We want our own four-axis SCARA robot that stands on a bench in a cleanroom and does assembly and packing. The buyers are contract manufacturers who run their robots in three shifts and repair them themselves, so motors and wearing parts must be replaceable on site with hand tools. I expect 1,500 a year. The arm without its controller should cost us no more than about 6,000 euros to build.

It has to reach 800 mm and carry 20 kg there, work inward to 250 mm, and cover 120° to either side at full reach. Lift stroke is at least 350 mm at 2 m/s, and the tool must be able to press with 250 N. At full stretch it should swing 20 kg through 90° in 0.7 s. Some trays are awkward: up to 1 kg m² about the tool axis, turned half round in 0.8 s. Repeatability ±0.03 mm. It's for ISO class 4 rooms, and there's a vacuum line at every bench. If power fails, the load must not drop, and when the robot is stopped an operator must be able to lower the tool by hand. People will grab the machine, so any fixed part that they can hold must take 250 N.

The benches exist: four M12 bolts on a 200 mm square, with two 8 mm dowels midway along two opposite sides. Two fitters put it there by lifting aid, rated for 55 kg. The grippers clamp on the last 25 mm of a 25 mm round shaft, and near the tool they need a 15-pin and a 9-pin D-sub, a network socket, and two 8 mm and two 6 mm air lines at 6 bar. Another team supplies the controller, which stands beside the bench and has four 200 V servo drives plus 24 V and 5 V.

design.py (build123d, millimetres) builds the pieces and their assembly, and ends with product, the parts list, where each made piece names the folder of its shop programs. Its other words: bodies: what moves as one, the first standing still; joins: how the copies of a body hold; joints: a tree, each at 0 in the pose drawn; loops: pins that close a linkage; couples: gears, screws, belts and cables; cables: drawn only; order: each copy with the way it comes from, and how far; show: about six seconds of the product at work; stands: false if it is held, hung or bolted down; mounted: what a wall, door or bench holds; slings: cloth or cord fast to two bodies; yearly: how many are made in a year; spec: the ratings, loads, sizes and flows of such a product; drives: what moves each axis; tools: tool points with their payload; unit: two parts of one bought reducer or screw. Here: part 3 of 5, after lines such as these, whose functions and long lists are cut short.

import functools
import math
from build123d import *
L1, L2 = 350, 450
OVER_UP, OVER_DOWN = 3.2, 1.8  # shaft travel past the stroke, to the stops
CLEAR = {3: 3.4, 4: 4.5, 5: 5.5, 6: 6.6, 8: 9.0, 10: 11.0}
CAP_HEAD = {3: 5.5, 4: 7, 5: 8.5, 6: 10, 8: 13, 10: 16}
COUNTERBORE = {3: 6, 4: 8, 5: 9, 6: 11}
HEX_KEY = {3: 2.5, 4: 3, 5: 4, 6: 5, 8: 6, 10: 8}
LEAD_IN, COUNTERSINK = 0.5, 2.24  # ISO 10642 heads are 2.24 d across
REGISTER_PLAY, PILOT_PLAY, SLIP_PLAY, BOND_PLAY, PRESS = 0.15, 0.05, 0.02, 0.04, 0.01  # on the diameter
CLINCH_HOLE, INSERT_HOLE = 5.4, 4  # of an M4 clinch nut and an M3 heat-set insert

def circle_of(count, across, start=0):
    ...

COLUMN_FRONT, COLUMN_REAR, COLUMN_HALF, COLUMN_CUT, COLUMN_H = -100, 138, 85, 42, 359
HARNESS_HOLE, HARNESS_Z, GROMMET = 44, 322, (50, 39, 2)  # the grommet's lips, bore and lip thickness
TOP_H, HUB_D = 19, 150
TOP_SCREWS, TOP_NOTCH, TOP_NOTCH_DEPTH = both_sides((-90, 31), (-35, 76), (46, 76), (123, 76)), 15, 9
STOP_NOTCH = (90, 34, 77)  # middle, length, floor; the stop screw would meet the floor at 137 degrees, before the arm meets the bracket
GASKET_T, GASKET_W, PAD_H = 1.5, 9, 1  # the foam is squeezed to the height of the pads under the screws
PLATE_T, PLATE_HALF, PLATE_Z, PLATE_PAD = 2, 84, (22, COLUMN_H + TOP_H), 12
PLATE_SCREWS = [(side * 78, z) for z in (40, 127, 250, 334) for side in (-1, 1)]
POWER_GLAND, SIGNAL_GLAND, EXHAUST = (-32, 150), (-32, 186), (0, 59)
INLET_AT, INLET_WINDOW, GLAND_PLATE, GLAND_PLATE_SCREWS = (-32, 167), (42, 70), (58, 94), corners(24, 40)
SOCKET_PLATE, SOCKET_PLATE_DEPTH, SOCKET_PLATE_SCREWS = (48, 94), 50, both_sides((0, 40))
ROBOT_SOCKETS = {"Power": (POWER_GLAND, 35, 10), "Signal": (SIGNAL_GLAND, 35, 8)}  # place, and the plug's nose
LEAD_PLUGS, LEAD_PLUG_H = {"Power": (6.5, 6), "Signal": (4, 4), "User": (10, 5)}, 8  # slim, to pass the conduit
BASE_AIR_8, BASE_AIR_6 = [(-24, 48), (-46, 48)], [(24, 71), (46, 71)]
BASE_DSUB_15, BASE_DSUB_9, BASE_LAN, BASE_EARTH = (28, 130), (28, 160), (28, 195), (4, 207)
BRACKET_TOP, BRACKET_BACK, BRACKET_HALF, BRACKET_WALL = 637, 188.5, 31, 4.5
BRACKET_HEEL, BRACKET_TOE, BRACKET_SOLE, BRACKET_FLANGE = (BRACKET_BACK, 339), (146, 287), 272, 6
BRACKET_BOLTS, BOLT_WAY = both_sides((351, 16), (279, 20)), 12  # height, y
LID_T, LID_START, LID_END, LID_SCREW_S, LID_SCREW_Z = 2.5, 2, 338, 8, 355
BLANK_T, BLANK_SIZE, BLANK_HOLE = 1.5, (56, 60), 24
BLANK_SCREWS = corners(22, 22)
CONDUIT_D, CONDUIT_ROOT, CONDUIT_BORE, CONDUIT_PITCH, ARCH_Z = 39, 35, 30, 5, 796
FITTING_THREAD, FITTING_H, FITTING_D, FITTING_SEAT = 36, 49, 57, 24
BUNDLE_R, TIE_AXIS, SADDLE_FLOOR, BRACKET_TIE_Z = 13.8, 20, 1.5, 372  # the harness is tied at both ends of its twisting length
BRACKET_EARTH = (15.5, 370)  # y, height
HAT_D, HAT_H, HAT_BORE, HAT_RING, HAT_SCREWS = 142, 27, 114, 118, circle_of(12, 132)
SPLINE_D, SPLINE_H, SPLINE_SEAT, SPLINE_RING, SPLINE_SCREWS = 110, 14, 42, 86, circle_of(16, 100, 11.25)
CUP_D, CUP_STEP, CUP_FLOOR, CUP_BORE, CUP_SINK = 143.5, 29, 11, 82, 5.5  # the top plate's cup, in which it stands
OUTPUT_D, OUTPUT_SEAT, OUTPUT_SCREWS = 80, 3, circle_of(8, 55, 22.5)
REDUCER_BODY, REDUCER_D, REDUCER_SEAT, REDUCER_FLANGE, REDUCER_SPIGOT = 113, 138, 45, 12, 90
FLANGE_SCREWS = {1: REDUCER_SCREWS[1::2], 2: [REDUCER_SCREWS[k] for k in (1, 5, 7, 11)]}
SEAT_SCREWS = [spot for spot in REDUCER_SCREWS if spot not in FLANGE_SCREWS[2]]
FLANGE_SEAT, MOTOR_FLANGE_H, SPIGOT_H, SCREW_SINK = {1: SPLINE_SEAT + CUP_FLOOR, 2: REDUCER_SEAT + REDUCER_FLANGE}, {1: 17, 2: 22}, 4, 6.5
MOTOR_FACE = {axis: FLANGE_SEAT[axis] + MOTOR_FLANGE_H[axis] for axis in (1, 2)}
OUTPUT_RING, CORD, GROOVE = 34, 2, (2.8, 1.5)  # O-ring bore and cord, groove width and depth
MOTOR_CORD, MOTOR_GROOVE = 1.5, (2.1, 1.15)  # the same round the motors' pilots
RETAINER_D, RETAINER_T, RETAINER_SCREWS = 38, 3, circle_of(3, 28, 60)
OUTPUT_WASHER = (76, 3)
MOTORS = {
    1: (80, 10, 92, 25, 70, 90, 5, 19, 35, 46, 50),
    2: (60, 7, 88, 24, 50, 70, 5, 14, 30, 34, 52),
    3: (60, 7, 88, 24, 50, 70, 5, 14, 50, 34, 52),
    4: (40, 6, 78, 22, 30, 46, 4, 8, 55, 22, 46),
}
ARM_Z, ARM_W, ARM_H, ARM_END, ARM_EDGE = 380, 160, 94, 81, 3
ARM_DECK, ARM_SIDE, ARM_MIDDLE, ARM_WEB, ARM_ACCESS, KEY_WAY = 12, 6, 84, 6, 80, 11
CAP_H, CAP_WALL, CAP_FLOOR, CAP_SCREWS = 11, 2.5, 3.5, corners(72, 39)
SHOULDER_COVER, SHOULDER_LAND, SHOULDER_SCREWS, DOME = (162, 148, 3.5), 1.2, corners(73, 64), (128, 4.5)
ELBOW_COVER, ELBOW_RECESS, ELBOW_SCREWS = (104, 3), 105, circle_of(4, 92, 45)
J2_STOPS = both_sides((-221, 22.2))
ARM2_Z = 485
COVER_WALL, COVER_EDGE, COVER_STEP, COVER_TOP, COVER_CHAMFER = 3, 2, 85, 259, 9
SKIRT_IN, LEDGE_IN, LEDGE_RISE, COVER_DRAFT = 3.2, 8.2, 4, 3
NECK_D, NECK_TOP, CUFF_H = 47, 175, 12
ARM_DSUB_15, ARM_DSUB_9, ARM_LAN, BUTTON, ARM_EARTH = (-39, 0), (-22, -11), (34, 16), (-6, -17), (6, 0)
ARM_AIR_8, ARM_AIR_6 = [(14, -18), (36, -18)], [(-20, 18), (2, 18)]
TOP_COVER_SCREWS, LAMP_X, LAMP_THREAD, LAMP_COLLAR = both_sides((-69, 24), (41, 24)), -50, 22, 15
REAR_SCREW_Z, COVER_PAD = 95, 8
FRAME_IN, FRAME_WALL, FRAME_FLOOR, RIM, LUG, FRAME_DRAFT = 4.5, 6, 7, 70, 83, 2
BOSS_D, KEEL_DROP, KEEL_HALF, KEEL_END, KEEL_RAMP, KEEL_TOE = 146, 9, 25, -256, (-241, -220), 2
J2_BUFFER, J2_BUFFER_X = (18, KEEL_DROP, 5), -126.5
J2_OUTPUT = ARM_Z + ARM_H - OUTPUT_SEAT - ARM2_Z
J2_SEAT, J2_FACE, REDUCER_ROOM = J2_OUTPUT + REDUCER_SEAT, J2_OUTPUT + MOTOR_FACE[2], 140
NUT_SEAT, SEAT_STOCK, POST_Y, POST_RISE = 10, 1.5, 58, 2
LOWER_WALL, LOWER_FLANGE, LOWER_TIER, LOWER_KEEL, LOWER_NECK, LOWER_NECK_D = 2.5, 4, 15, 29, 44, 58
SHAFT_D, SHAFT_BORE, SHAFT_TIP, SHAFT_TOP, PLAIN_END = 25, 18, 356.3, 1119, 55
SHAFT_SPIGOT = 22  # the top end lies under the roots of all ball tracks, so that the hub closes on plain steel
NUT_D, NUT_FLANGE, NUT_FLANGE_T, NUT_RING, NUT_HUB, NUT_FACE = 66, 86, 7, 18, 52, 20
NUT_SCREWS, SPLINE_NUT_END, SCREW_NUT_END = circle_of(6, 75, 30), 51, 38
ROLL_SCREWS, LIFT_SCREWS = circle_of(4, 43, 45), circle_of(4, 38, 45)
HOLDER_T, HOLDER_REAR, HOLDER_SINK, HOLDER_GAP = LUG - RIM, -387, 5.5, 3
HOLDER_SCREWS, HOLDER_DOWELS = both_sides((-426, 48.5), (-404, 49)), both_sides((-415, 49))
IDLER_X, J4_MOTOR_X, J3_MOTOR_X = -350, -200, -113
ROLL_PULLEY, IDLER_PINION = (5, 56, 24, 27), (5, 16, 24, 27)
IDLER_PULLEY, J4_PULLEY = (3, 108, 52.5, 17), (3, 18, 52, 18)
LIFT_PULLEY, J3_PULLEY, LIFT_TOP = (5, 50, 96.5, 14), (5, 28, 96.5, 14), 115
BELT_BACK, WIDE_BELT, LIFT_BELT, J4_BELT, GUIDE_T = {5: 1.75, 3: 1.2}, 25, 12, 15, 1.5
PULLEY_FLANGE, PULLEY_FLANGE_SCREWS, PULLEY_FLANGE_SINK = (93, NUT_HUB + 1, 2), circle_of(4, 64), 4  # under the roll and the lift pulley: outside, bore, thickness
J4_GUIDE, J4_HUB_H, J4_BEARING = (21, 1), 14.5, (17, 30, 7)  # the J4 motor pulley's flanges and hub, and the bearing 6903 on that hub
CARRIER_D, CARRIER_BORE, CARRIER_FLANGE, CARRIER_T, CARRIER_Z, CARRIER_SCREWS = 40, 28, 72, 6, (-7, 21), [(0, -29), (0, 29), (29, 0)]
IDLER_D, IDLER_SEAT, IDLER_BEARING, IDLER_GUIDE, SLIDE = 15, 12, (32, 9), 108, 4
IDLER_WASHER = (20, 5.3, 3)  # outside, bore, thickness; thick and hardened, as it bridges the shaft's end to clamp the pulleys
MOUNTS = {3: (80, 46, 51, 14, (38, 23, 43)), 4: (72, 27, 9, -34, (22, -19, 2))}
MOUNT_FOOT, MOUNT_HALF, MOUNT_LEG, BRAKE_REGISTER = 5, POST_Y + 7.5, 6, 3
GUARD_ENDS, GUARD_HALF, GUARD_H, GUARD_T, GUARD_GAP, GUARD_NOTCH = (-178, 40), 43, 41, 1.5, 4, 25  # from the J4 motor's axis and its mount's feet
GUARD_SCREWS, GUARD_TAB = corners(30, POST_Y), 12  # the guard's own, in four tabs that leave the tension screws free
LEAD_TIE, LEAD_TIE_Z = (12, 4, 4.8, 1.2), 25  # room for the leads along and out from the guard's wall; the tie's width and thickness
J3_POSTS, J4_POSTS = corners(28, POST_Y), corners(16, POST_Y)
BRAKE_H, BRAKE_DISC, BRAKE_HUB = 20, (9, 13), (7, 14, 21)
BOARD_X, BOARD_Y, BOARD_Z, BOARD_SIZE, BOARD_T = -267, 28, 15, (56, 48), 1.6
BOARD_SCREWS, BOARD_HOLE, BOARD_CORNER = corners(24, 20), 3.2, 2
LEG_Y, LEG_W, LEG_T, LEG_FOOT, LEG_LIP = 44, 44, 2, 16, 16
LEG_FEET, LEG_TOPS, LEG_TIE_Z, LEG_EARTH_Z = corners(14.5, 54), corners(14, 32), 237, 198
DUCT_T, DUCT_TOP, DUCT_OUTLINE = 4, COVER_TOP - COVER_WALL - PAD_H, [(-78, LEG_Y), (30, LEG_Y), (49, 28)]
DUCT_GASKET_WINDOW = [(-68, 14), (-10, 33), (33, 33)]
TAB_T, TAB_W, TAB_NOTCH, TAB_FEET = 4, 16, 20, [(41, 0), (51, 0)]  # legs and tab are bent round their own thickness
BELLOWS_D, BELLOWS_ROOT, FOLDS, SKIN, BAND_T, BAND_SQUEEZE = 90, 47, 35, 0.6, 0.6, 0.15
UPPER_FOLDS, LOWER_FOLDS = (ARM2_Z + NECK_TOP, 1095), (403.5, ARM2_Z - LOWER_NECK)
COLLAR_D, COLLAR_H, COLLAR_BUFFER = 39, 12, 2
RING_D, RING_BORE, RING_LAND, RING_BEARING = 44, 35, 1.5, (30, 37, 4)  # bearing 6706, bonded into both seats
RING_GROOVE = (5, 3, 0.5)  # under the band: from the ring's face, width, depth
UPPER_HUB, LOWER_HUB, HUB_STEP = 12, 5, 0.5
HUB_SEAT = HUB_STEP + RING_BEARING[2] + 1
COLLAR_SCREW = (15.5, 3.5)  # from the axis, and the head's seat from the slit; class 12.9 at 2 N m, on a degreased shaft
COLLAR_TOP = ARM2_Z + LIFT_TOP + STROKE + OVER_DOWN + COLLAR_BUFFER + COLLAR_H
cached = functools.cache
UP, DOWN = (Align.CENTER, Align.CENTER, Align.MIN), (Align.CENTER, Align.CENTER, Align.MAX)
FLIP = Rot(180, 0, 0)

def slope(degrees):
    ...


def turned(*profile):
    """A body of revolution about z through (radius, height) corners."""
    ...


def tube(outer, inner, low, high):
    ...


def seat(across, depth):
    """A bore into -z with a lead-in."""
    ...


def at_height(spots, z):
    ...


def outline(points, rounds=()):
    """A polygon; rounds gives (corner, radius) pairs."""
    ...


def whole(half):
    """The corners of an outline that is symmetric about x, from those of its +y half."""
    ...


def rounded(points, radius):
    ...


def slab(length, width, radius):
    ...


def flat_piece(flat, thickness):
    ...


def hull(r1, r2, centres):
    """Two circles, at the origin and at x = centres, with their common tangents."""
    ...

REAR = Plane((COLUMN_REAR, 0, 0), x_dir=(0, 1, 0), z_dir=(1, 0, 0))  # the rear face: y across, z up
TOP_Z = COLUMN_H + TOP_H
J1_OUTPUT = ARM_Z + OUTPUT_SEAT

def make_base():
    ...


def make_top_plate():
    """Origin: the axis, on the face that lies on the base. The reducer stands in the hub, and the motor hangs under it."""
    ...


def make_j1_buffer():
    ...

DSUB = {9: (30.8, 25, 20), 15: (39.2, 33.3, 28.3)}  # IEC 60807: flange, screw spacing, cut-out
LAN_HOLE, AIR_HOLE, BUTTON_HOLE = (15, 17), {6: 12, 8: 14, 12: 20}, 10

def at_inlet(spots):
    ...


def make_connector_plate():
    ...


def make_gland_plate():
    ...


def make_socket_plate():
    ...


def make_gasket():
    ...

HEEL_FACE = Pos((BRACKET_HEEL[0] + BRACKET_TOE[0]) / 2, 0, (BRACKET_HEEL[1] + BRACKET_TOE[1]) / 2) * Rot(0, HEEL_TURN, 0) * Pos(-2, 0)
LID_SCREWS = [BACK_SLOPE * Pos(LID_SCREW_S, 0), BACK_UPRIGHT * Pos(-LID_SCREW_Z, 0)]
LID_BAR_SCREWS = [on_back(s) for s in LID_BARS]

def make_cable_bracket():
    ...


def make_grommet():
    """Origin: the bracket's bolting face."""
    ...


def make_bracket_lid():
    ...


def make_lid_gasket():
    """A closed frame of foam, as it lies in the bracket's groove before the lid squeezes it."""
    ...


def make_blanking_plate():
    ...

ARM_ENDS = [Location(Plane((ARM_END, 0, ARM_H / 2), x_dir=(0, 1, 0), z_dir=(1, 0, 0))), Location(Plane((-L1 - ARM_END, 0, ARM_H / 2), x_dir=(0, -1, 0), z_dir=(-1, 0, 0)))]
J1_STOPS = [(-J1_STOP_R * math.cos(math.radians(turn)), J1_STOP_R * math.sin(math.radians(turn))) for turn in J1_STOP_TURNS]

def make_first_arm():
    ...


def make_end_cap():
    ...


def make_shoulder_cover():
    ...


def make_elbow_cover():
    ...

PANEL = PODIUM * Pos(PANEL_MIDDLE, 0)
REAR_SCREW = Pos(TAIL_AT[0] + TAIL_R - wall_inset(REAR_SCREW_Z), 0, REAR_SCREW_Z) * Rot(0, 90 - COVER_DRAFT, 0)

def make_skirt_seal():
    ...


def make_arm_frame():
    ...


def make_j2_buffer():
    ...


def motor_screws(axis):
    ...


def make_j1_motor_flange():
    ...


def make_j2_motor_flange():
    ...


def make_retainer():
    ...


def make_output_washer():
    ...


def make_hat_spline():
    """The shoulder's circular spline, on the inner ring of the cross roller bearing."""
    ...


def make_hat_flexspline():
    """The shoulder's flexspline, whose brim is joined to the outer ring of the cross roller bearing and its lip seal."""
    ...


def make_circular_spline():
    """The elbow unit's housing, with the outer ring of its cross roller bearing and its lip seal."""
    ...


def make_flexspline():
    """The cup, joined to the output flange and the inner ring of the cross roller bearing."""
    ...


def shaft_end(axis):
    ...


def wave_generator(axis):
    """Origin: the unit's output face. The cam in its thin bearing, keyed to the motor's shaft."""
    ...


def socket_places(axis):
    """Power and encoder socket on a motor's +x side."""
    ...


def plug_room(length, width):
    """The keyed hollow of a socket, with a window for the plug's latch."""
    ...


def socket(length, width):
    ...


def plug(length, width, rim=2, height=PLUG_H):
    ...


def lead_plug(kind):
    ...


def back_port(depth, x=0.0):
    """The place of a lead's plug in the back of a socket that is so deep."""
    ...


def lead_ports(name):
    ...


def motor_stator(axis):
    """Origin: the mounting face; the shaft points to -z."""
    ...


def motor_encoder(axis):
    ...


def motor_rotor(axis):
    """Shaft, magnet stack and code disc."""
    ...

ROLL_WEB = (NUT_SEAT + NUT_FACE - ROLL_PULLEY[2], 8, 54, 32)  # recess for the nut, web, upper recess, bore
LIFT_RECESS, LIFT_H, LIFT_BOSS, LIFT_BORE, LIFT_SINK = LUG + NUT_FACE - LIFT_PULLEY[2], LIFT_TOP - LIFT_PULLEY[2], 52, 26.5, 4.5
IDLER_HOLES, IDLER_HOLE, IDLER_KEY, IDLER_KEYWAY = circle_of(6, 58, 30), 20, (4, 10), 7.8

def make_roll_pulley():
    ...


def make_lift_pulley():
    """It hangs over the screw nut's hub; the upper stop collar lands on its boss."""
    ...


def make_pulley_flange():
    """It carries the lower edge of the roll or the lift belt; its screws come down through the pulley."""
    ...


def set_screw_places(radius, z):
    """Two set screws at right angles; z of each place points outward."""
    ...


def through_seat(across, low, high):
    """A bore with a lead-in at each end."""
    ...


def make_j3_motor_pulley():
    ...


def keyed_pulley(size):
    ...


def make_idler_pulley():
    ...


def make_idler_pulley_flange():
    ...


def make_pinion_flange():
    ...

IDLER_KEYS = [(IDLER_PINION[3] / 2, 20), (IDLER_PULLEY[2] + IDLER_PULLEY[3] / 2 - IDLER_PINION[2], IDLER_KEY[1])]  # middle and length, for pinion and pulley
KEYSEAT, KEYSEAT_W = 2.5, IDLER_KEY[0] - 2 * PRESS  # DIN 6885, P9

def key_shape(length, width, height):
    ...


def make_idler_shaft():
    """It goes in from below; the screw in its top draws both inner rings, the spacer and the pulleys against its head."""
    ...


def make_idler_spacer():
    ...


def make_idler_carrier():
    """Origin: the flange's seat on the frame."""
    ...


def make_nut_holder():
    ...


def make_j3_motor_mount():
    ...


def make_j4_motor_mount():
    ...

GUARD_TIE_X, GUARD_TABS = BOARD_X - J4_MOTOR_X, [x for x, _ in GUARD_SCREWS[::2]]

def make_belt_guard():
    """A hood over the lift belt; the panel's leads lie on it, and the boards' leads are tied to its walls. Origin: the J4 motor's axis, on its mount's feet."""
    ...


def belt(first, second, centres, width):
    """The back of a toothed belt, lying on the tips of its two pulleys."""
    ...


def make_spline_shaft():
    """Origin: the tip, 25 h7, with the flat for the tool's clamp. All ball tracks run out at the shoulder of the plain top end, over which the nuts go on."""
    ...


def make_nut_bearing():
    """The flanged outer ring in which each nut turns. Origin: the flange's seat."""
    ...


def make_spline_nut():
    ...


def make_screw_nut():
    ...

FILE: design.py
COLLAR_SEAT, COLLAR_SLIT = Pos(*COLLAR_SCREW, COLLAR_H / 2) * Rot(-90, 0, 0), 1.5


def make_stop_collar():
    r = COLLAR_D / 2
    with BuildPart() as collar:
        add(turned((0, 0), (r - LEAD_IN, 0), (r, LEAD_IN), (r, COLLAR_H - LEAD_IN), (r - LEAD_IN, COLLAR_H), (0, COLLAR_H)))
        add(through_seat(SHAFT_D, 0, COLLAR_H), mode=Mode.SUBTRACT)
        Box(COLLAR_D, COLLAR_SLIT, COLLAR_H, align=(Align.MIN, Align.CENTER, Align.MIN), mode=Mode.SUBTRACT)
        with BuildSketch(Plane(COLLAR_SEAT)):
            with Locations((r / 2, 0)):
                SlotCenterToCenter(r, COUNTERBORE[3])
        extrude(amount=r, mode=Mode.SUBTRACT)
        with Locations(COLLAR_SEAT):
            Cylinder(CLEAR[3] / 2, COLLAR_SCREW[1], align=DOWN, mode=Mode.SUBTRACT)
            Cylinder(3 / 2, r, align=DOWN, mode=Mode.SUBTRACT)
    return collar.part


def collar_buffer_flat():
    with BuildSketch() as flat:
        Circle(COLLAR_D / 2 - 0.5)
        Circle(SHAFT_D / 2 + 1, mode=Mode.SUBTRACT)
    return flat.sketch


def make_collar_buffer():
    return flat_piece(collar_buffer_flat(), COLLAR_BUFFER)


def hub_profile(flange):
    """Origin: the flange's inner face; the bearing seat points to -z."""
    r, seat_r, end = COLLAR_D / 2, (RING_BEARING[0] - BOND_PLAY) / 2, -HUB_SEAT
    return [(seat_r - LEAD_IN, end), (seat_r, end + LEAD_IN), (seat_r, -HUB_STEP), (16, -HUB_STEP), (16, 0), (r, 0), (r, flange - LEAD_IN), (r - LEAD_IN, flange)]


def bellows_hub(flange, shaft):
    profile = hub_profile(flange)
    with BuildPart() as hub:
        add(turned((0, profile[0][1]), *profile, (0, flange)))
        add(through_seat(shaft + SLIP_PLAY, profile[0][1], flange), mode=Mode.SUBTRACT)
        with Locations(set_screw_places(0, flange / 2)):
            Cylinder(3 / 2, COLLAR_D, align=UP, mode=Mode.SUBTRACT)
    return hub.part


def make_upper_bellows_hub():
    return bellows_hub(UPPER_HUB, SHAFT_SPIGOT)


def make_lower_bellows_hub():
    return bellows_hub(LOWER_HUB, SHAFT_D)


def make_bellows_ring():
    """Origin: the face at the bearing; the ring runs to -z. The cuff stops against the land, and the band presses it into the groove."""
    r, (start, width, depth) = RING_D / 2, RING_GROOVE
    with BuildPart() as ring:
        add(turned((RING_BORE / 2, 0), (r + SKIN, 0), (r + SKIN, -RING_LAND), (r, -RING_LAND), (r, LEAD_IN - CUFF_H), (r - LEAD_IN, -CUFF_H), (RING_BORE / 2, -CUFF_H)))
        add(tube(2 * RING_D, RING_D - 2 * depth, -start - width, -start), mode=Mode.SUBTRACT)
        add(seat(RING_BEARING[1] + BOND_PLAY, RING_BEARING[2]), mode=Mode.SUBTRACT)
    return ring.part


def bellows(length, low_cuff, high_cuff):
    """Disc bellows of coated fabric, with a cuff at each end. Origin: where the folds begin."""
    pitch = length / FOLDS
    thick = min(SKIN / 2, pitch / 6)
    zigzag = [(BELLOWS_D / 2 if k % 2 else BELLOWS_ROOT / 2, k * pitch / 2) for k in range(1, 2 * FOLDS)]
    outside = [(r, z + side * thick) for r, z in zigzag for side in ((-1, 1) if r > BELLOWS_ROOT / 2 else (0,))]
    inside = [(r - SKIN, z + side * thick) for r, z in zigzag for side in ((0,) if r > BELLOWS_ROOT / 2 else (-1, 1))]
    low, high = low_cuff / 2, high_cuff / 2
    below, above = (CUFF_H - (RING_LAND + HUB_STEP if cuff == RING_D else 1) for cuff in (low_cuff, high_cuff))
    start = [(low, 2 * thick), (low, -below), (low + SKIN, -below), (low + SKIN, 0)]
    end = [(high + SKIN, length), (high + SKIN, length + above), (high, length + above), (high, length - 2 * thick)]
    return turned(*start, *outside, *end, *reversed(inside))


def hose_band(seat_d):
    """Worm-drive band, DIN 3017, 9 wide, drawn tight on a cuff."""
    across = seat_d + 2 * (SKIN - BAND_SQUEEZE)
    r = across / 2 + BAND_T
    with BuildPart() as band:
        add(tube(2 * r, across, -4.5, 4.5))
        with Locations((-r - 0.6, 0, 0)):
            Box(2.2, 14, 9)
        with BuildSketch(Plane.XZ.offset(-7)):
            with Locations((-r - 5, 0)):
                Circle(4.5)
        extrude(amount=14)
        with BuildSketch(Plane.XZ.offset(7)):
            with Locations((-r - 5, 0)):
                RegularPolygon(3.5, 6, major_radius=False)
        extrude(amount=5)
    return band.part


# ================================================================ duct, boards and sockets
DUCT_UNDER = DUCT_TOP - DUCT_T
LEG_H = DUCT_UNDER - J2_FACE


def bent_strip(face, width):
    with BuildPart() as strip:
        extrude(Plane.XZ * face, amount=width / 2, both=True)
    return strip.part


def make_duct_leg():
    """Origin: under the web's outer face; the foot points to +x."""
    t = r = LEG_T
    side = [(LEG_FOOT, 0), (LEG_FOOT, t), (0, t), (0, LEG_H), (-t - LEG_LIP, LEG_H), (-t - LEG_LIP, LEG_H - t), (-t, LEG_H - t), (-t, 0)]
    with BuildPart() as leg:
        add(bent_strip(outline(side, [(side[2], r), (side[3], r + t), (side[6], r), (side[7], r + t)]), LEG_W))
        with Locations([(y - LEG_Y, x, z) for spots, z in ((LEG_FEET, 0), (LEG_TOPS, LEG_H)) for x, y in spots if y > 0]):
            Hole(CLEAR[4] / 2, t + 1)
        for z, size in ((LEG_TIE_Z, 3), (LEG_EARTH_Z, 4)):
            with Locations(Pos(0, 0, z - J2_FACE) * Rot(0, 90, 0)):
                Hole(CLEAR[size] / 2, t + 1)
    return leg.part


def duct_plate_flat(tapped=True):
    with BuildSketch() as flat:
        add(rounded(whole(DUCT_OUTLINE), 5))
        for spots, across in [([(0, 0)], FITTING_THREAD + 0.4), ([(LAMP_X, 0)], LAMP_THREAD + 0.4)] + [(LEG_TOPS + TOP_COVER_SCREWS, 4)] * tapped:
            with Locations(spots):
                Circle(across / 2, mode=Mode.SUBTRACT)
    return flat.sketch


def make_duct_plate():
    return flat_piece(duct_plate_flat(), DUCT_T)


def duct_gasket_flat():
    with BuildSketch() as flat:
        add(rounded(whole(DUCT_OUTLINE), 5))
        add(rounded(whole(DUCT_GASKET_WINDOW), 10), mode=Mode.SUBTRACT)
        with Locations(TOP_COVER_SCREWS):
            Circle(COVER_PAD / 2 + 0.5, mode=Mode.SUBTRACT)
    return flat.sketch


def make_duct_gasket():
    return flat_piece(duct_gasket_flat(), GASKET_T)


TAB_SCREW = Pos(0, 0, -J2_FACE) * REAR_SCREW * Pos(0, 0, -COVER_WALL)
TAB_START, TAB_OVER = TAB_FEET[0][0] - 6, 7


def make_cover_tab():
    """Origin: the elbow axis on the motor flange; the upright leans with the cover's rear wall."""
    t, lean = TAB_T, slope(COVER_DRAFT)
    tip, back = (TAB_SCREW * Pos(-TAB_OVER, 0)).position, (TAB_SCREW * Pos(-TAB_OVER, 0, -t)).position
    side = [(TAB_START, 0), (tip.X + tip.Z * lean, 0), (tip.X, tip.Z), (back.X, back.Z), (back.X + (back.Z - t) * lean, t), (TAB_START, t)]
    with BuildPart() as tab:
        add(bent_strip(outline(side, [(side[1], 2 * t), (side[4], t)]), TAB_W))
        with Locations(TAB_FEET):
            Hole(CLEAR[4] / 2, t + 1)
        with Locations(TAB_SCREW):
            Hole(4 / 2, t + 1)
    return tab.part


def bare_board():
    with BuildPart() as board:
        with BuildSketch():
            RectangleRounded(*BOARD_SIZE, BOARD_CORNER)
            with Locations(BOARD_SCREWS):
                Circle(BOARD_HOLE / 2, mode=Mode.SUBTRACT)
        extrude(amount=BOARD_T)
    return board.part


def make_gyro_board():
    return bare_board()


def make_brake_board():
    return bare_board()


def hexagon(flats, low, high):
    with BuildPart() as body:
        with BuildSketch(Plane.XY.offset(low)):
            RegularPolygon(flats / 2, 6, major_radius=False)
        extrude(amount=high - low)
    return body.part


def lock_nut(thread, flats, height):
    with BuildPart() as body:
        add(hexagon(flats, 0, height))
        Hole(thread / 2)
    return body.part


FITTING_BORE, FITTING_SHANK = 29, 11


def make_fitting_body():
    b = FITTING_BORE / 2
    with BuildPart() as body:
        add(turned((b, -FITTING_SHANK), (FITTING_THREAD / 2, -FITTING_SHANK), (FITTING_THREAD / 2, 0), (27.5, 0), (27.5, 7), (25.5, 8), (25.5, 12), (22, 12), (22, 15), (23.5, 15), (23.5, 18), (22, 18), (22, 22), (b, 22)))
        with PolarLocations(27.5, 8):
            Box(3, 20, 7, align=UP, mode=Mode.SUBTRACT)
    return body.part

def make_fitting_swivel():
    """The cap turns on the body, and latches in the conduit's second groove."""
    r, socket_r, latch = FITTING_D / 2, CONDUIT_D / 2 + 0.05, FITTING_SEAT + 1.75 * CONDUIT_PITCH
    with BuildPart() as cap:
        add(turned((22.05, 12.05), (r - 0.5, 12.05), (r - 0.5, 18), (r, 19), (r, 42), (23, FITTING_H), (socket_r, FITTING_H), (socket_r, latch + 0.6), (socket_r - 0.6, latch), (socket_r - 0.6, latch - 0.6), (socket_r, latch - 0.6),
                   (socket_r, FITTING_SEAT), (FITTING_BORE / 2, FITTING_SEAT), (FITTING_BORE / 2, 22.05), (22.05, 22.05), (22.05, 18.05), (23.55, 18.05), (23.55, 14.95), (22.05, 14.95)))
        with Locations(at_height(circle_of(12, 2 * r + 7, 15), 21)):
            Cylinder(5, FITTING_H, align=UP, mode=Mode.SUBTRACT)
    return cap.part


CONDUIT_START, CONDUIT_END = BRACKET_TOP + FITTING_SEAT, ARM2_Z + DUCT_TOP + FITTING_SEAT


def make_conduit():
    """The corrugated arch from the shoulder axis to the elbow axis. Origin: the shoulder axis on the table."""
    r, rise, fall = L1 / 2, ARCH_Z - CONDUIT_START, ARCH_Z - CONDUIT_END
    length = rise + math.pi * r + fall

    def across(s, size):
        turn = min(max(s - rise, 0) / r, math.pi)
        z = ARCH_Z + r * math.sin(turn) + min(s - rise, 0) - max(s - length + fall, 0)
        return Wire.make_circle(size / 2, Plane((r * math.cos(turn) - r, 0, z), x_dir=(0, 1, 0), z_dir=(-math.sin(turn), 0, math.cos(turn))))

    count = round(length / CONDUIT_PITCH - 0.5)
    pitch = length / (count + 0.5)
    rib = [(0, CONDUIT_D), (0.5, CONDUIT_D), (0.75, CONDUIT_ROOT)]
    ribs = [across((k + f) * pitch, size) for k in range(count + 1) for f, size in rib][:-1]
    steps = [0, *[rise + math.pi * r * k / 36 for k in range(37)], length]
    bore = [across(s, CONDUIT_BORE) for s in steps]
    skins = [f for wires in (ribs, bore) for f in Solid.make_loft(wires, ruled=True).faces() if f.geom_type != GeomType.PLANE]
    return Solid(Shell(skins + [Face(ribs[k], [bore[k]]) for k in (0, -1)]))


def make_lamp_body():
    return turned((0, -22), (8, -22), (8, -10), (LAMP_THREAD / 2, -10), (LAMP_THREAD / 2, 0), (14.5, 0),
                  (14.5, LAMP_COLLAR - 1), (13.5, LAMP_COLLAR), (11, LAMP_COLLAR), (11, LAMP_COLLAR - 4), (0, LAMP_COLLAR - 4))


def make_lamp_lens():
    with BuildPart() as lens:
        with Locations((0, 0, LAMP_COLLAR)):
            Sphere(12.5, arc_size1=0, align=UP)
            Cylinder(11, 4, align=DOWN)
    return lens.part


GLANDS = {25: (30, 29, 14), 20: (25, 21, 9)}  # thread: across flats, height, cable
AIR_FLATS, AIR_HIGH = {6: 14, 8: 17, 12: 23}, {6: 7.6, 8: 8.8, 12: 16}
GLAND_SHANK, AIR_SHANK, TUBE_IN = 9, 16, 10


def gland(thread):
    flats, height, cable = GLANDS[thread]
    with BuildPart() as body:
        add(hexagon(flats, 0, 4))
        add(hexagon(flats, 6, height - 7))
        with Locations((0, 0, -GLAND_SHANK)):
            Cylinder(thread / 2, GLAND_SHANK + 6, align=UP)
        add(turned((0, 6), (flats / 2 - 0.1, 6), (flats / 2 - 0.1, height - 4), (flats / 2 - 1.5, height - 1.5), (flats / 2 - 4, height), (0, height)))
        Hole(cable / 2)
    return body.part


def air_fitting(tube_d):
    """Bulkhead push-in union."""
    thread, high = AIR_HOLE[tube_d] / 2, AIR_HIGH[tube_d]
    with BuildPart() as body:
        add(hexagon(AIR_FLATS[tube_d], 0, 2.5))
        add(turned((0, -AIR_SHANK), (thread, -AIR_SHANK), (thread, 2), (thread + 0.5, 2), (thread + 0.5, high - 2), (thread - 1.5, high - 2), (thread - 1.5, high - 1), (thread - 0.5, high - 1), (thread - 0.5, high), (0, high)))
        Hole(tube_d / 2 - 1)
        with Locations((0, 0, high), (0, 0, -AIR_SHANK)):
            Hole(tube_d / 2, TUBE_IN)
    return body.part


DSUB_BACK, LAN_BACK, BUTTON_BACK, SOCKET_BACK = 14, 24, 20, 14


def dsub(pins):
    """Origin: the flange's face behind the panel."""
    flange, screws, cut = DSUB[pins]
    with BuildPart() as body:
        extrude(slab(flange, 12.5, 1), amount=-4)
        extrude(slab(cut - 2, 10.5, 2), amount=-DSUB_BACK)
        with BuildSketch():
            Trapezoid(cut - 3, 7.9, 80)
            fillet(vertices(), 2)
        extrude(amount=4.5)
        with Locations([((k - (pins - 1) / 2) * 1.385, 1.42 if k % 2 else -1.42, 4.5) for k in range(pins)]):
            Hole(0.55, 3)
        with Locations(back_port(DSUB_BACK)):
            add(plug_room(*LEAD_PLUGS["User"]), mode=Mode.SUBTRACT)
        with Locations((-screws / 2, 0), (screws / 2, 0)):
            Hole(3 / 2)
    return body.part


def barbs(length):
    """The two catches of a part that snaps into a panel."""
    with BuildPart() as catches:
        with BuildSketch(Plane.XZ):
            for side in (-1, 1):
                Polygon((side * (length / 2 - 0.4), -PLATE_T - 0.1), (side * (length / 2 + 0.65), -PLATE_T - 0.1), (side * (length / 2 - 0.4), -8), align=None)
        extrude(amount=3, both=True)
    return catches.part


def panel_socket(name):
    """A feed-through: the robot cable's plug goes into its front, and each lead's own plug into its back."""
    _, length, width = ROBOT_SOCKETS[name]
    with BuildPart() as body:
        add(socket(length, width))
        extrude(slab(length, width, 0.6), amount=-SOCKET_BACK)
        add(barbs(length))
        with Locations(lead_ports(name)):
            add(plug_room(*LEAD_PLUGS[name]), mode=Mode.SUBTRACT)
    return body.part


def make_lan_coupler():
    """Snap-in RJ45 coupler. Origin: the bezel's seat on the panel."""
    long, wide = LAN_HOLE
    with BuildPart() as body:
        extrude(slab(long + 3, wide + 3, 1), amount=1.5)
        extrude(slab(long - 0.3, wide - 0.3, 0.6), amount=-LAN_BACK)
        add(barbs(long - 0.3))
        with BuildSketch(Plane.XY.offset(1.5)):
            Rectangle(7, 11.7)
            with Locations((4.5, 0)):
                Rectangle(2.4, 5)
        extrude(amount=-13, mode=Mode.SUBTRACT)
    return body.part


def make_button():
    r = BUTTON_HOLE / 2
    return turned((0, -BUTTON_BACK), (r - 1, -BUTTON_BACK), (r - 1, -9), (r, -9), (r, 0), (6.5, 0), (6.5, 1.5), (4, 2), (4, 3.5), (0, 3.5))


# ================================================================ standard parts
def screw(size, length, head, key, key_depth):
    """head: the profile above the bearing face."""
    tip = min(0.12 * size, 0.6)
    with BuildPart() as body:
        add(turned((0, -length), (size / 2 - tip, -length), (size / 2, tip - length), *head, (0, head[-1][1])))
        add(hexagon(key, head[-1][1] - key_depth, head[-1][1]), mode=Mode.SUBTRACT)
    return body.part


@cached
def cap_screw(size, length):
    r = CAP_HEAD[size] / 2
    return screw(size, length, [(size / 2, 0), (r, 0), (r, 0.9 * size), (r - 0.09 * size, size)], HEX_KEY[size], 0.55 * size)


@cached
def pan_screw(size, length):
    r, h = {3: (2.8, 2.4), 4: (4, 3.1)}[size]
    with BuildPart() as body:
        add(turned((0, -length), (0.38 * size, -length), (size / 2, 0.12 * size - length), (size / 2, 0), (r, 0), (r, 0.45 * h), (0.87 * r, 0.78 * h), (0.6 * r, h), (0, h)))
        with Locations(Pos(0, 0, h), Pos(0, 0, h) * Rot(0, 0, 90)):
            Box(size, 0.22 * size, 0.6 * h, align=DOWN, mode=Mode.SUBTRACT)
    return body.part


@cached
def button_screw():
    return screw(5, 16, [(2.5, 0), (4.75, 0), (4.75, 0.4), (4.3, 1.1), (1.9, 2.75)], 3, 1.6)


@cached
def flush_screw():
    return screw(3, 10, [(1.5, -1.86), (3.36, 0)], 2, 1.3)


@cached
def set_screw(size, length):
    return screw(size, length, [(size / 2, 0)], size / 2, 0.45 * size)


def make_jack_screw():
    with BuildPart() as body:
        add(hexagon(4.7, 0, 3))
        Cylinder(3 / 2, 6, align=DOWN)
        with Locations((0, 0, 3)):
            Hole(1.2, 2.5)
    return body.part


POST_FLATS, POST_THREAD, TIE_POST = {3: 5.5, 4: 7}, 10, LEG_Y - LEG_T - TIE_AXIS


def tapped_post(size, length):
    with BuildPart() as body:
        add(hexagon(POST_FLATS[size], 0, length))
        with Locations((0, 0, 0), (0, 0, length)):
            Hole(size / 2, POST_THREAD)
    return body.part


def o_ring(bore, cord=CORD):
    with BuildPart() as ring:
        Torus((bore + cord) / 2, cord / 2)
    return ring.part


def make_clinch_nut():
    return turned((2, -0.9), (CLINCH_HOLE / 2, -0.9), (CLINCH_HOLE / 2, 0), (3.95, 0), (3.95, 2), (2, 2))


TERMINAL_T, TERMINAL_END = 0.8, (13, 0, 2.1)


def make_earth_terminal():
    """Ring terminal; the lead leaves its barrel along x."""
    with BuildPart() as terminal:
        extrude(hull(4, 1.8, 7), amount=TERMINAL_T, dir=(0, 0, 1))
        Hole(4.3 / 2)
        with Locations(Pos(*TERMINAL_END) * Rot(0, 90, 0)):
            Cylinder(2, 6.5, align=DOWN)
            Hole(1.25, 4)
    return terminal.part


AROUND_BUNDLE = Pos(0, 0, TIE_AXIS) * Rot(-90, 0, 0)


def make_tie_saddle():
    """Origin: its seat; the harness lies in it along y."""
    with BuildPart() as saddle:
        Box(18, 12, 9, align=UP)
        with Locations(AROUND_BUNDLE):
            Cylinder(BUNDLE_R, 12, mode=Mode.SUBTRACT)
            add(tube(2 * BUNDLE_R + 4.6, 2 * BUNDLE_R + 2, -2.6, 2.6), mode=Mode.SUBTRACT)
        with Locations((0, 0, 9)):
            CounterBoreHole(CLEAR[3] / 2, COUNTERBORE[3] / 2, 9 - SADDLE_FLOOR)
    return saddle.part


def make_cable_tie():
    with BuildPart() as tie:
        add(tube(2 * BUNDLE_R + 4.4, 2 * BUNDLE_R + 2, -2.4, 2.4))
        with Locations((0, -BUNDLE_R - 4)):
            Box(6, 5, 7)
    return tie.part


def make_lead_tie():
    """Origin: the guard's outer face; y points outward."""
    along, out, width, t = LEAD_TIE
    with BuildPart() as tie:
        with BuildSketch():
            with Locations((0, (out - GUARD_T) / 2)):
                RectangleRounded(along + 2 * t, out + GUARD_T + 2 * t, t)
                Rectangle(along, out + GUARD_T, mode=Mode.SUBTRACT)
        extrude(amount=width / 2, both=True)
        with Locations((0, out + t + 2)):
            Box(6, 5, 7)
    return tie.part


# ================================================================ where things stand
ARM1, ARM2 = Pos(0, 0, ARM_Z), Pos(-L1, 0, ARM2_Z)
QUILL, IDLER = ARM2 * Pos(-L2, 0), ARM2 * Pos(IDLER_X, 0)
UNIT = {1: Pos(0, 0, J1_OUTPUT) * FLIP, 2: ARM2 * Pos(0, 0, J2_OUTPUT)}
MOUNT = {3: ARM2 * Pos(J3_MOTOR_X, 0, RIM), 4: ARM2 * Pos(J4_MOTOR_X, 0, RIM)}
MOTOR = {**{axis: place * Pos(0, 0, MOTOR_FACE[axis]) for axis, place in UNIT.items()}, **{axis: place * Pos(0, 0, MOUNTS[axis][2]) for axis, place in MOUNT.items()}}
CASE = {axis: place * Rot(0, 0, 180 * (axis == 2)) for axis, place in MOTOR.items()}
BRAKE = {axis: place * Pos(0, 0, MOUNTS[axis][3] - BRAKE_H) for axis, place in MOUNT.items()}
J3_WHEEL, J4_WHEEL = ARM2 * Pos(J3_MOTOR_X, 0, J3_PULLEY[2]), ARM2 * Pos(J4_MOTOR_X, 0, J4_PULLEY[2])
NUTS = [QUILL * Pos(0, 0, NUT_SEAT), QUILL * Pos(0, 0, LUG)]
NUT_WHEELS = [QUILL * Pos(0, 0, pulley[2]) for pulley in (ROLL_PULLEY, LIFT_PULLEY)]
J4_SUPPORT, GUARD = J4_WHEEL * Pos(0, 0, -J4_GUIDE[1] - J4_BEARING[2]), MOUNT[4] * Pos(0, 0, MOUNT_FOOT)
IDLER_BEARINGS = [IDLER * Pos(0, 0, CARRIER_Z[0] + 1), IDLER * Pos(0, 0, CARRIER_Z[1] - IDLER_BEARING[1])]
IDLER_TOP = IDLER * Pos(0, 0, IDLER_PULLEY[2] + IDLER_PULLEY[3] + GUIDE_T)
SHAFT = Pos(-L1 - L2, 0)
COLLARS = [QUILL * Pos(0, 0, NUT_SEAT - SPLINE_NUT_END - OVER_UP - COLLAR_BUFFER) * FLIP, SHAFT * Pos(0, 0, COLLAR_TOP - COLLAR_H)]
HUBS = [SHAFT * Pos(0, 0, LOWER_FOLDS[0] - CUFF_H) * FLIP, SHAFT * Pos(0, 0, SHAFT_TOP - UPPER_HUB) * Rot(0, 0, 90)]
BANDS = [(LOWER_FOLDS[0] - 5, RING_D), (UPPER_FOLDS[1] + 5, RING_D), (UPPER_FOLDS[0] - 6, NECK_D), (LOWER_FOLDS[1] + 6, LOWER_NECK_D)]
FITTINGS = [Pos(0, 0, BRACKET_TOP), ARM2 * Pos(0, 0, DUCT_TOP)]
LAMP = ARM2 * Pos(LAMP_X, 0, DUCT_TOP)
BOARDS = [ARM2 * Pos(BOARD_X, side * BOARD_Y, BOARD_Z) for side in (-1, 1)]
BASE_PANEL, ARM_PANEL = Location(REAR) * Pos(0, 0, PAD_H + PLATE_T), ARM2 * PANEL * Pos(0, 0, PLATE_T)  # the outer faces
SOCKET_FACE, GLAND_FACE = BASE_PANEL * Pos(0, 0, -PLATE_T - SOCKET_PLATE_DEPTH), BASE_PANEL * Pos(0, 0, PLATE_T)
INLETS = {name: SOCKET_FACE * Pos(*spot) for name, (spot, _, _) in ROBOT_SOCKETS.items()}
SADDLES = [Location(REAR) * Pos(0, BRACKET_TIE_Z, BRACKET_FLANGE), ARM2 * Pos(0, TIE_AXIS, LEG_TIE_Z) * Rot(90, 0, 0)]
# Earth screws on rear plate, duct leg and user panel: the face under the terminals, and the ways in which these point
EARTHS = [(BASE_PANEL * Pos(*BASE_EARTH, -PLATE_T) * FLIP, (90, 270, 0)), (ARM2 * Pos(0, LEG_T - LEG_Y, LEG_EARTH_Z) * Rot(-90, 0, 0), (270, 180)), (ARM2 * PANEL * Pos(*ARM_EARTH) * FLIP, (0,))]
TERMINALS = [place * Pos(0, 0, k * TERMINAL_T) * Rot(0, 0, turn) for place, turns in EARTHS for k, turn in enumerate(turns)]
TERMINALS += [Location(REAR) * Pos(*BRACKET_EARTH, BRACKET_FLANGE) * Rot(0, 0, -55)]  # the bracket's, on a seat that is kept free of paint
LEAD_TIES = [GUARD * Pos(GUARD_TIE_X, side * GUARD_HALF, LEAD_TIE_Z) * Rot(0, 0, 90 - 90 * side) for side in (-1, 1)]


def on(place, spots, z=0.0, turn=Location()):
    return [place * Pos(x, y, z) * turn for x, y in spots]


def user_ports(base_spots, arm_spots, behind=False, turn=Location()):
    """Places on the rear plate and then on the user panel: on their outer faces, or behind them."""
    return on(BASE_PANEL, base_spots, -PLATE_T * behind, turn) + on(ARM_PANEL, arm_spots, -PLATE_T * behind, Rot(0, 0, 90) * turn)


DSUBS = {15: user_ports([BASE_DSUB_15], [ARM_DSUB_15], True), 9: user_ports([BASE_DSUB_9], [ARM_DSUB_9], True)}
JACKS = [place * Pos(side * DSUB[pins][1] / 2, 0, PLATE_T) for k in (0, 1) for pins in (15, 9) for place in [DSUBS[pins][k]] for side in (-1, 1)]
LANS = [BASE_PANEL * Pos(*BASE_LAN), ARM_PANEL * Pos(*ARM_LAN)]
TENSIONED = on(MOUNT[3], J3_POSTS, MOUNT_FOOT) + on(MOUNT[4], J4_POSTS, MOUNT_FOOT) + on(IDLER, CARRIER_SCREWS, NUT_SEAT + CARRIER_T)
AIR = {8: user_ports(BASE_AIR_8, ARM_AIR_8), 6: user_ports(BASE_AIR_6, ARM_AIR_6)}

if __name__ == "__main__":
    retainer, lead_tie, lead_plugs = make_retainer(), make_lead_tie(), {kind: lead_plug(kind) for kind in LEAD_PLUGS}
    end_cap, leg, jack = make_end_cap(), make_duct_leg(), make_jack_screw()
    j1_buffer, j2_buffer, collar, collar_buffer = make_j1_buffer(), make_j2_buffer(), make_stop_collar(), make_collar_buffer()
    idler_guide, pulley_flange, ring, nut_bearing = make_idler_pulley_flange(), make_pulley_flange(), make_bellows_ring(), make_nut_bearing()
    fitting, swivel, lan = make_fitting_body(), make_fitting_swivel(), make_lan_coupler()
    washer, insert, dowel = tube(10, 5.3, 0, 1), tube(INSERT_HOLE, 3, -COVER_WALL, 0), turned((0, 0), (1.6, 0), (2, 0.4), (2, 15.6), (1.6, 16), (0, 16))
    power_plug, encoder_plug = plug(8, 12), plug(8, 8)
    clinch_nut, terminal, saddle, tie = make_clinch_nut(), make_earth_terminal(), make_tie_saddle(), make_cable_tie()
    assembly = Compound(children=[
        Location() * make_base(),  # Base-1
        Pos(0, 0, COLUMN_H) * make_top_plate(),  # Top plate-1
        *[p * cap_screw(8, 25) for p in on(Location(), TOP_SCREWS, TOP_Z - TOP_NOTCH_DEPTH)],  # Top plate screw
        *[Pos(STOP_NOTCH[0], side * STOP_NOTCH[2], COLUMN_H + TOP_H / 2) * Rot(-90 * side, 0, 0) * j1_buffer for side in (-1, 1)],  # J1 stop buffer
        UNIT[1] * make_hat_spline(),  # J1 circular spline-1
        UNIT[1] * make_hat_flexspline(),  # J1 flexspline-1
        UNIT[1] * wave_generator(1),  # J1 wave generator-1
        UNIT[1] * Pos(0, 0, FLANGE_SEAT[1]) * make_j1_motor_flange(),  # J1 motor flange-1
        *[p * cap_screw(5, 30) for p in on(UNIT[1], SPLINE_SCREWS, FLANGE_SEAT[1] - CUP_SINK)],  # J1 reducer screw
        *[p * cap_screw(6, 20) for p in on(MOTOR[1], FLANGE_SCREWS[1], -SCREW_SINK)],  # J1 flange screw
        UNIT[1] * Pos(0, 0, SPLINE_SEAT + MOTOR_GROOVE[1] / 2) * o_ring(SPLINE_RING, MOTOR_CORD),  # J1 seat O-ring-1
        UNIT[1] * Pos(0, 0, FLANGE_SEAT[1] - MOTOR_GROOVE[1] / 2) * o_ring(CUP_BORE, MOTOR_CORD),  # J1 flange O-ring-1
        UNIT[1] * Pos(0, 0, -GROOVE[1] / 2) * o_ring(HAT_RING),  # J1 output O-ring-1
        *[p * washer for p in on(ARM1, HAT_SCREWS, ARM_DECK)],  # J1 output washer
        *[p * cap_screw(5, 20) for p in on(ARM1, HAT_SCREWS, ARM_DECK + 1)],  # J1 output screw
        UNIT[2] * make_circular_spline(),  # J2 circular spline-1
        UNIT[2] * make_flexspline(),  # J2 flexspline-1
        UNIT[2] * wave_generator(2),  # J2 wave generator-1
        UNIT[2] * Pos(0, 0, FLANGE_SEAT[2]) * make_j2_motor_flange(),  # J2 motor flange-1
        *[p * cap_screw(6, 25) for p in on(UNIT[2], SEAT_SCREWS, FLANGE_SEAT[2])],  # Reducer screw
        *[p * cap_screw(6, 40) for p in on(MOTOR[2], FLANGE_SCREWS[2], -SCREW_SINK)],  # J2 flange screw
        UNIT[2] * Pos(0, 0, FLANGE_SEAT[2] + GROOVE[1] / 2) * o_ring(REDUCER_SPIGOT),  # Flange O-ring-1
        UNIT[2] * Pos(0, 0, -GROOVE[1] / 2) * o_ring(OUTPUT_RING),  # Output O-ring-1
        MOTOR[1] * Pos(0, 0, -MOTOR_GROOVE[1] / 2) * o_ring(MOTORS[1][4], MOTOR_CORD),  # J1 motor O-ring-1
        MOTOR[2] * Pos(0, 0, -MOTOR_GROOVE[1] / 2) * o_ring(MOTORS[2][4], MOTOR_CORD),  # J2 motor O-ring-1
        UNIT[2] * Pos(0, 0, OUTPUT_SEAT - ARM_DECK) * FLIP * make_output_washer(),  # Output washer-1
        *[p * cap_screw(10, 25) for p in on(UNIT[2], OUTPUT_SCREWS, OUTPUT_SEAT - ARM_DECK - OUTPUT_WASHER[1], FLIP)],  # Output screw
        *[UNIT[k] * Pos(0, 0, shaft_end(k) - RETAINER_T) * retainer for k in UNIT],  # Wave generator retainer
        *[UNIT[k] * Pos(0, 0, shaft_end(k) - RETAINER_T) * FLIP * cap_screw(5, 12) for k in UNIT],  # Shaft end screw
        *[p * cap_screw(3, 10) for k in UNIT for p in on(UNIT[k], RETAINER_SCREWS, shaft_end(k) - RETAINER_T, FLIP)],  # Retainer screw
        CASE[1] * motor_stator(1),  # J1 motor stator-1
        CASE[1] * motor_encoder(1),  # J1 encoder-1
        MOTOR[1] * motor_rotor(1),  # J1 motor rotor-1
        CASE[2] * motor_stator(2),  # J2 motor stator-1
        CASE[2] * motor_encoder(2),  # J2 encoder-1
        MOTOR[2] * motor_rotor(2),  # J2 motor rotor-1
        CASE[3] * motor_stator(3),  # J3 motor stator-1
        CASE[3] * motor_encoder(3),  # J3 encoder-1
        MOTOR[3] * motor_rotor(3),  # J3 motor rotor-1
        CASE[4] * motor_stator(4),  # J4 motor stator-1
        CASE[4] * motor_encoder(4),  # J4 encoder-1
        MOTOR[4] * motor_rotor(4),  # J4 motor rotor-1
        *[p * cap_screw(5, 20) for p in on(MOTOR[1], motor_screws(1), MOTORS[1][1])],  # J1 motor screw
        *[p * cap_screw(5, 16) for p in on(MOTOR[2], motor_screws(2), MOTORS[2][1])],  # J2 motor screw
        *[p * cap_screw(5, 16) for p in on(MOTOR[3], motor_screws(3), MOTORS[3][1])],  # J3 motor screw
        *[p * cap_screw(4, 12) for p in on(MOTOR[4], motor_screws(4), MOTORS[4][1])],  # J4 motor screw
        *[CASE[k] * socket_places(k)[0] * power_plug for k in CASE],  # Motor plug
        *[CASE[k] * socket_places(k)[1] * encoder_plug for k in CASE],  # Encoder plug
        Location(REAR) * make_gasket(),  # Gasket-1
        BASE_PANEL * Pos(0, 0, -PLATE_T) * make_connector_plate(),  # Connector plate-1
        *[p * pan_screw(4, 10) for p in on(BASE_PANEL, PLATE_SCREWS)],  # Connector plate screw
        *[p * tapped_post(4, SOCKET_PLATE_DEPTH) for p in on(SOCKET_FACE, at_inlet(SOCKET_PLATE_SCREWS))],  # Socket plate post
        SOCKET_FACE * Pos(*INLET_AT, -PLATE_T) * make_socket_plate(),  # Socket plate-1
        *[p * pan_screw(4, 10) for p in on(BASE_PANEL, at_inlet(SOCKET_PLATE_SCREWS)) + on(SOCKET_FACE, at_inlet(SOCKET_PLATE_SCREWS), -PLATE_T, FLIP)],  # Socket plate screw
        INLETS["Power"] * panel_socket("Power"),  # Power socket-1
        INLETS["Power"] * plug(*ROBOT_SOCKETS["Power"][1:]),  # Power plug-1
        INLETS["Signal"] * panel_socket("Signal"),  # Signal socket-1
        INLETS["Signal"] * plug(*ROBOT_SOCKETS["Signal"][1:]),  # Signal plug-1
        *[INLETS["Power"] * p * lead_plugs["Power"] for p in lead_ports("Power")],  # Power lead plug
        *[INLETS["Signal"] * p * lead_plugs["Signal"] for p in lead_ports("Signal")],  # Signal lead plug
        *[DSUBS[pins][k] * back_port(DSUB_BACK) * lead_plugs["User"] for k in (0, 1) for pins in DSUBS],  # User lead plug
        *[p * Pos(0, 0, -PLATE_T) * FLIP * pan_screw(4, 8) for p, _ in EARTHS],  # Earth screw
        *[p * terminal for p in TERMINALS],  # Earth terminal
        *[p * Pos(0, 0, len(turns) * TERMINAL_T) * lock_nut(4, 7, 3.2) for p, turns in EARTHS],  # Earth nut
        TERMINALS[-1] * Pos(0, 0, TERMINAL_T) * pan_screw(4, 6),  # Bracket earth screw-1
        *[p * clinch_nut for p in on(BASE_PANEL, at_inlet(GLAND_PLATE_SCREWS), -PLATE_T, FLIP)],  # Clinch nut
        BASE_PANEL * Pos(*INLET_AT) * make_gland_plate(),  # Gland plate-1
        *[p * pan_screw(4, 8) for p in on(GLAND_FACE, at_inlet(GLAND_PLATE_SCREWS))],  # Gland plate screw
        GLAND_FACE * Pos(*POWER_GLAND) * gland(25),  # Power gland-1
        GLAND_FACE * Pos(*POWER_GLAND, -PLATE_T) * FLIP * lock_nut(25, 30, 5),  # Power gland nut-1
        GLAND_FACE * Pos(*SIGNAL_GLAND) * gland(20),  # Signal gland-1
        GLAND_FACE * Pos(*SIGNAL_GLAND, -PLATE_T) * FLIP * lock_nut(20, 25, 5),  # Signal gland nut-1
        BASE_PANEL * Pos(*EXHAUST) * air_fitting(12),  # Exhaust port-1
        BASE_PANEL * Pos(*EXHAUST, -PLATE_T) * FLIP * lock_nut(AIR_HOLE[12], AIR_FLATS[12], 4),  # Exhaust port nut-1
        *[p * air_fitting(8) for p in AIR[8]],  # Air fitting 8
        *[p * lock_nut(AIR_HOLE[8], AIR_FLATS[8], 4) for p in user_ports(BASE_AIR_8, ARM_AIR_8, True, FLIP)],  # Air fitting nut 8
        *[p * air_fitting(6) for p in AIR[6]],  # Air fitting 6
        *[p * lock_nut(AIR_HOLE[6], AIR_FLATS[6], 4) for p in user_ports(BASE_AIR_6, ARM_AIR_6, True, FLIP)],  # Air fitting nut 6
        *[p * dsub(15) for p in DSUBS[15]],  # User socket 15
        *[p * dsub(9) for p in DSUBS[9]],  # User socket 9
        *[p * jack for p in JACKS],  # Jack screw
        *[p * lan for p in LANS],  # LAN coupler
        Location() * make_cable_bracket(),  # Cable bracket-1
        *[REAR * Pos(y, z, BRACKET_FLANGE) * cap_screw(6, 16) for z, y in BRACKET_BOLTS],  # Bracket screw
        REAR * Pos(0, HARNESS_Z) * make_grommet(),  # Grommet-1
        Location() * make_lid_gasket(),  # Lid gasket-1
        Location() * make_bracket_lid(),  # Bracket lid-1
        *[p * Pos(0, 0, LID_T) * flush_screw() for p in LID_BAR_SCREWS],  # Lid flush screw
        *[p * Pos(0, 0, LID_T) * pan_screw(4, 10) for p in LID_SCREWS],  # Lid screw
        HEEL_FACE * make_blanking_plate(),  # Blanking plate-1
        *[p * pan_screw(3, 6) for p in on(HEEL_FACE, BLANK_SCREWS, BLANK_T)],  # Blanking plate screw
        *[p * fitting for p in FITTINGS],  # Conduit fitting
        *[p * swivel for p in FITTINGS],  # Conduit swivel
        FITTINGS[1] * Pos(0, 0, -DUCT_T) * FLIP * lock_nut(FITTING_THREAD, 42, 6),  # Conduit fitting nut-1
        Location() * make_conduit(),  # Conduit-1
        SADDLES[1] * FLIP * tapped_post(3, TIE_POST),  # Tie post-1
        *[p * saddle for p in SADDLES],  # Tie saddle
        *[p * pan_screw(3, 6) for p in [*(s * Pos(0, 0, SADDLE_FLOOR) for s in SADDLES), SADDLES[1] * FLIP * Pos(0, 0, TIE_POST + LEG_T)]],  # Saddle screw
        *[p * AROUND_BUNDLE * tie for p in SADDLES],  # Cable tie
        ARM1 * make_first_arm(),  # First arm-1
        *[ARM1 * p * end_cap for p in ARM_ENDS],  # End cap
        *[p * pan_screw(4, 12) for end in ARM_ENDS for p in on(ARM1 * end, CAP_SCREWS, CAP_FLOOR)],  # End cap screw
        ARM1 * Pos(0, 0, ARM_H) * make_shoulder_cover(),  # Shoulder cover-1
        *[p * pan_screw(4, 12) for p in on(ARM1, SHOULDER_SCREWS, ARM_H + SHOULDER_COVER[2])],  # Shoulder cover screw
        ARM1 * Pos(-L1, 0, ELBOW_COVER[1]) * FLIP * make_elbow_cover(),  # Elbow cover-1
        *[p * flush_screw() for p in on(ARM1 * Pos(-L1, 0), ELBOW_SCREWS, 0, FLIP)],  # Elbow cover screw
        *[p * cap_screw(10, 12) for p in [ARM1 * Pos(*J1_STOPS[0]) * FLIP, *on(ARM1, J2_STOPS, ARM_H)]],  # Stop screw
        ARM2 * make_arm_frame(),  # Second arm frame-1
        ARM2 * make_skirt_seal(),  # Skirt seal-1
        *[ARM2 * Pos(J2_BUFFER_X, side * (KEEL_HALF - J2_BUFFER[2]), J2_BUFFER[1] / 2 - KEEL_DROP) * Rot(-90 * side, 0, 0) * j2_buffer for side in (-1, 1)],  # J2 stop buffer
        *[p * nut_bearing for p in NUTS],  # Nut bearing
        *[p * button_screw() for place in NUTS for p in on(place, NUT_SCREWS, NUT_FLANGE_T)],  # Nut flange screw
        NUTS[0] * make_spline_nut(),  # Spline nut-1
        NUTS[1] * make_screw_nut(),  # Screw nut-1
        SHAFT * Pos(0, 0, SHAFT_TIP) * make_spline_shaft(),  # Spline shaft-1
        QUILL * Pos(0, 0, RIM) * make_nut_holder(),  # Nut holder-1
        *[p * dowel for p in on(ARM2, HOLDER_DOWELS, RIM - 8)],  # Holder dowel
        *[p * cap_screw(5, 16) for p in on(ARM2, HOLDER_SCREWS, LUG - HOLDER_SINK)],  # Holder screw

        NUT_WHEELS[0] * make_roll_pulley(),  # Roll pulley-1
        *[p * cap_screw(5, 16) for p in on(NUTS[0], ROLL_SCREWS, NUT_FACE + ROLL_WEB[1])],  # Roll pulley screw
        NUT_WHEELS[1] * make_lift_pulley(),  # Lift pulley-1
        *[p * cap_screw(4, 16) for p in on(QUILL, LIFT_SCREWS, LIFT_TOP - LIFT_SINK)],  # Lift pulley screw
        *[p * Pos(0, 0, -PULLEY_FLANGE[2]) * pulley_flange for p in NUT_WHEELS],  # Pulley flange
        *[p * cap_screw(3, 25) for p in on(NUT_WHEELS[0], PULLEY_FLANGE_SCREWS, ROLL_PULLEY[3] - PULLEY_FLANGE_SINK)],  # Roll flange screw
        *[p * cap_screw(3, 12) for p in on(NUT_WHEELS[1], PULLEY_FLANGE_SCREWS, LIFT_PULLEY[3] - PULLEY_FLANGE_SINK)],  # Lift flange screw
        QUILL * Pos(0, 0, ROLL_PULLEY[2] + 1) * belt(ROLL_PULLEY, IDLER_PINION, L2 + IDLER_X, WIDE_BELT),  # Roll belt-1
        IDLER * Pos(0, 0, IDLER_PULLEY[2] + 1) * belt(IDLER_PULLEY, J4_PULLEY, J4_MOTOR_X - IDLER_X, J4_BELT),  # J4 motor belt-1
        QUILL * Pos(0, 0, LIFT_PULLEY[2] + 1) * belt(LIFT_PULLEY, J3_PULLEY, L2 + J3_MOTOR_X, LIFT_BELT),  # Lift belt-1
        IDLER * Pos(0, 0, NUT_SEAT) * make_idler_carrier(),  # Idler carrier-1
        *[p * tube(20.4, IDLER_D, 0, IDLER_BEARING[1]) for p in IDLER_BEARINGS],  # Idler bearing inner ring
        *[p * tube(IDLER_BEARING[0], 20.46, 0, IDLER_BEARING[1]) for p in IDLER_BEARINGS],  # Idler bearing outer ring
        IDLER * Pos(0, 0, IDLER_PINION[2]) * make_idler_shaft(),  # Idler shaft-1
        IDLER * Pos(0, 0, CARRIER_Z[1]) * make_pinion_flange(),  # Pinion flange-1
        IDLER_BEARINGS[0] * Pos(0, 0, IDLER_BEARING[1]) * make_idler_spacer(),  # Idler spacer-1
        IDLER * Pos(IDLER_SEAT / 2 - KEYSEAT, 0, IDLER_PINION[2] + IDLER_KEYS[0][0]) * key_shape(IDLER_KEYS[0][1], IDLER_KEY[0], 4),  # Pinion key-1
        IDLER * Pos(0, 0, IDLER_PINION[2]) * keyed_pulley(IDLER_PINION),  # Idler pinion-1
        IDLER * Pos(IDLER_SEAT / 2 - KEYSEAT, 0, IDLER_PINION[2] + IDLER_KEYS[1][0]) * key_shape(IDLER_KEYS[1][1], IDLER_KEY[0], 4),  # Idler key-1
        IDLER * Pos(0, 0, IDLER_PULLEY[2]) * make_idler_pulley(),  # Idler pulley-1
        *[IDLER * Pos(0, 0, IDLER_PULLEY[2] + z) * idler_guide for z in (-GUIDE_T, IDLER_PULLEY[3])],  # Idler pulley flange
        IDLER_TOP * tube(*IDLER_WASHER[:2], 0, IDLER_WASHER[2]),  # Idler washer-1
        IDLER_TOP * Pos(0, 0, IDLER_WASHER[2]) * cap_screw(5, 12),  # Idler screw with thread lock-1
        MOUNT[3] * make_j3_motor_mount(),  # J3 motor mount-1
        MOUNT[4] * make_j4_motor_mount(),  # J4 motor mount-1
        GUARD * make_belt_guard(),  # Belt guard-1
        *[p * pan_screw(3, 6) for p in on(GUARD, GUARD_SCREWS, GUARD_T)],  # Guard screw
        *[p * lead_tie for p in LEAD_TIES],  # Lead tie
        *[p * washer for p in TENSIONED],  # Slot washer
        *[p * Pos(0, 0, 1) * cap_screw(5, 16) for p in TENSIONED],  # Tension screw
        J3_WHEEL * make_j3_motor_pulley(),  # J3 motor pulley-1
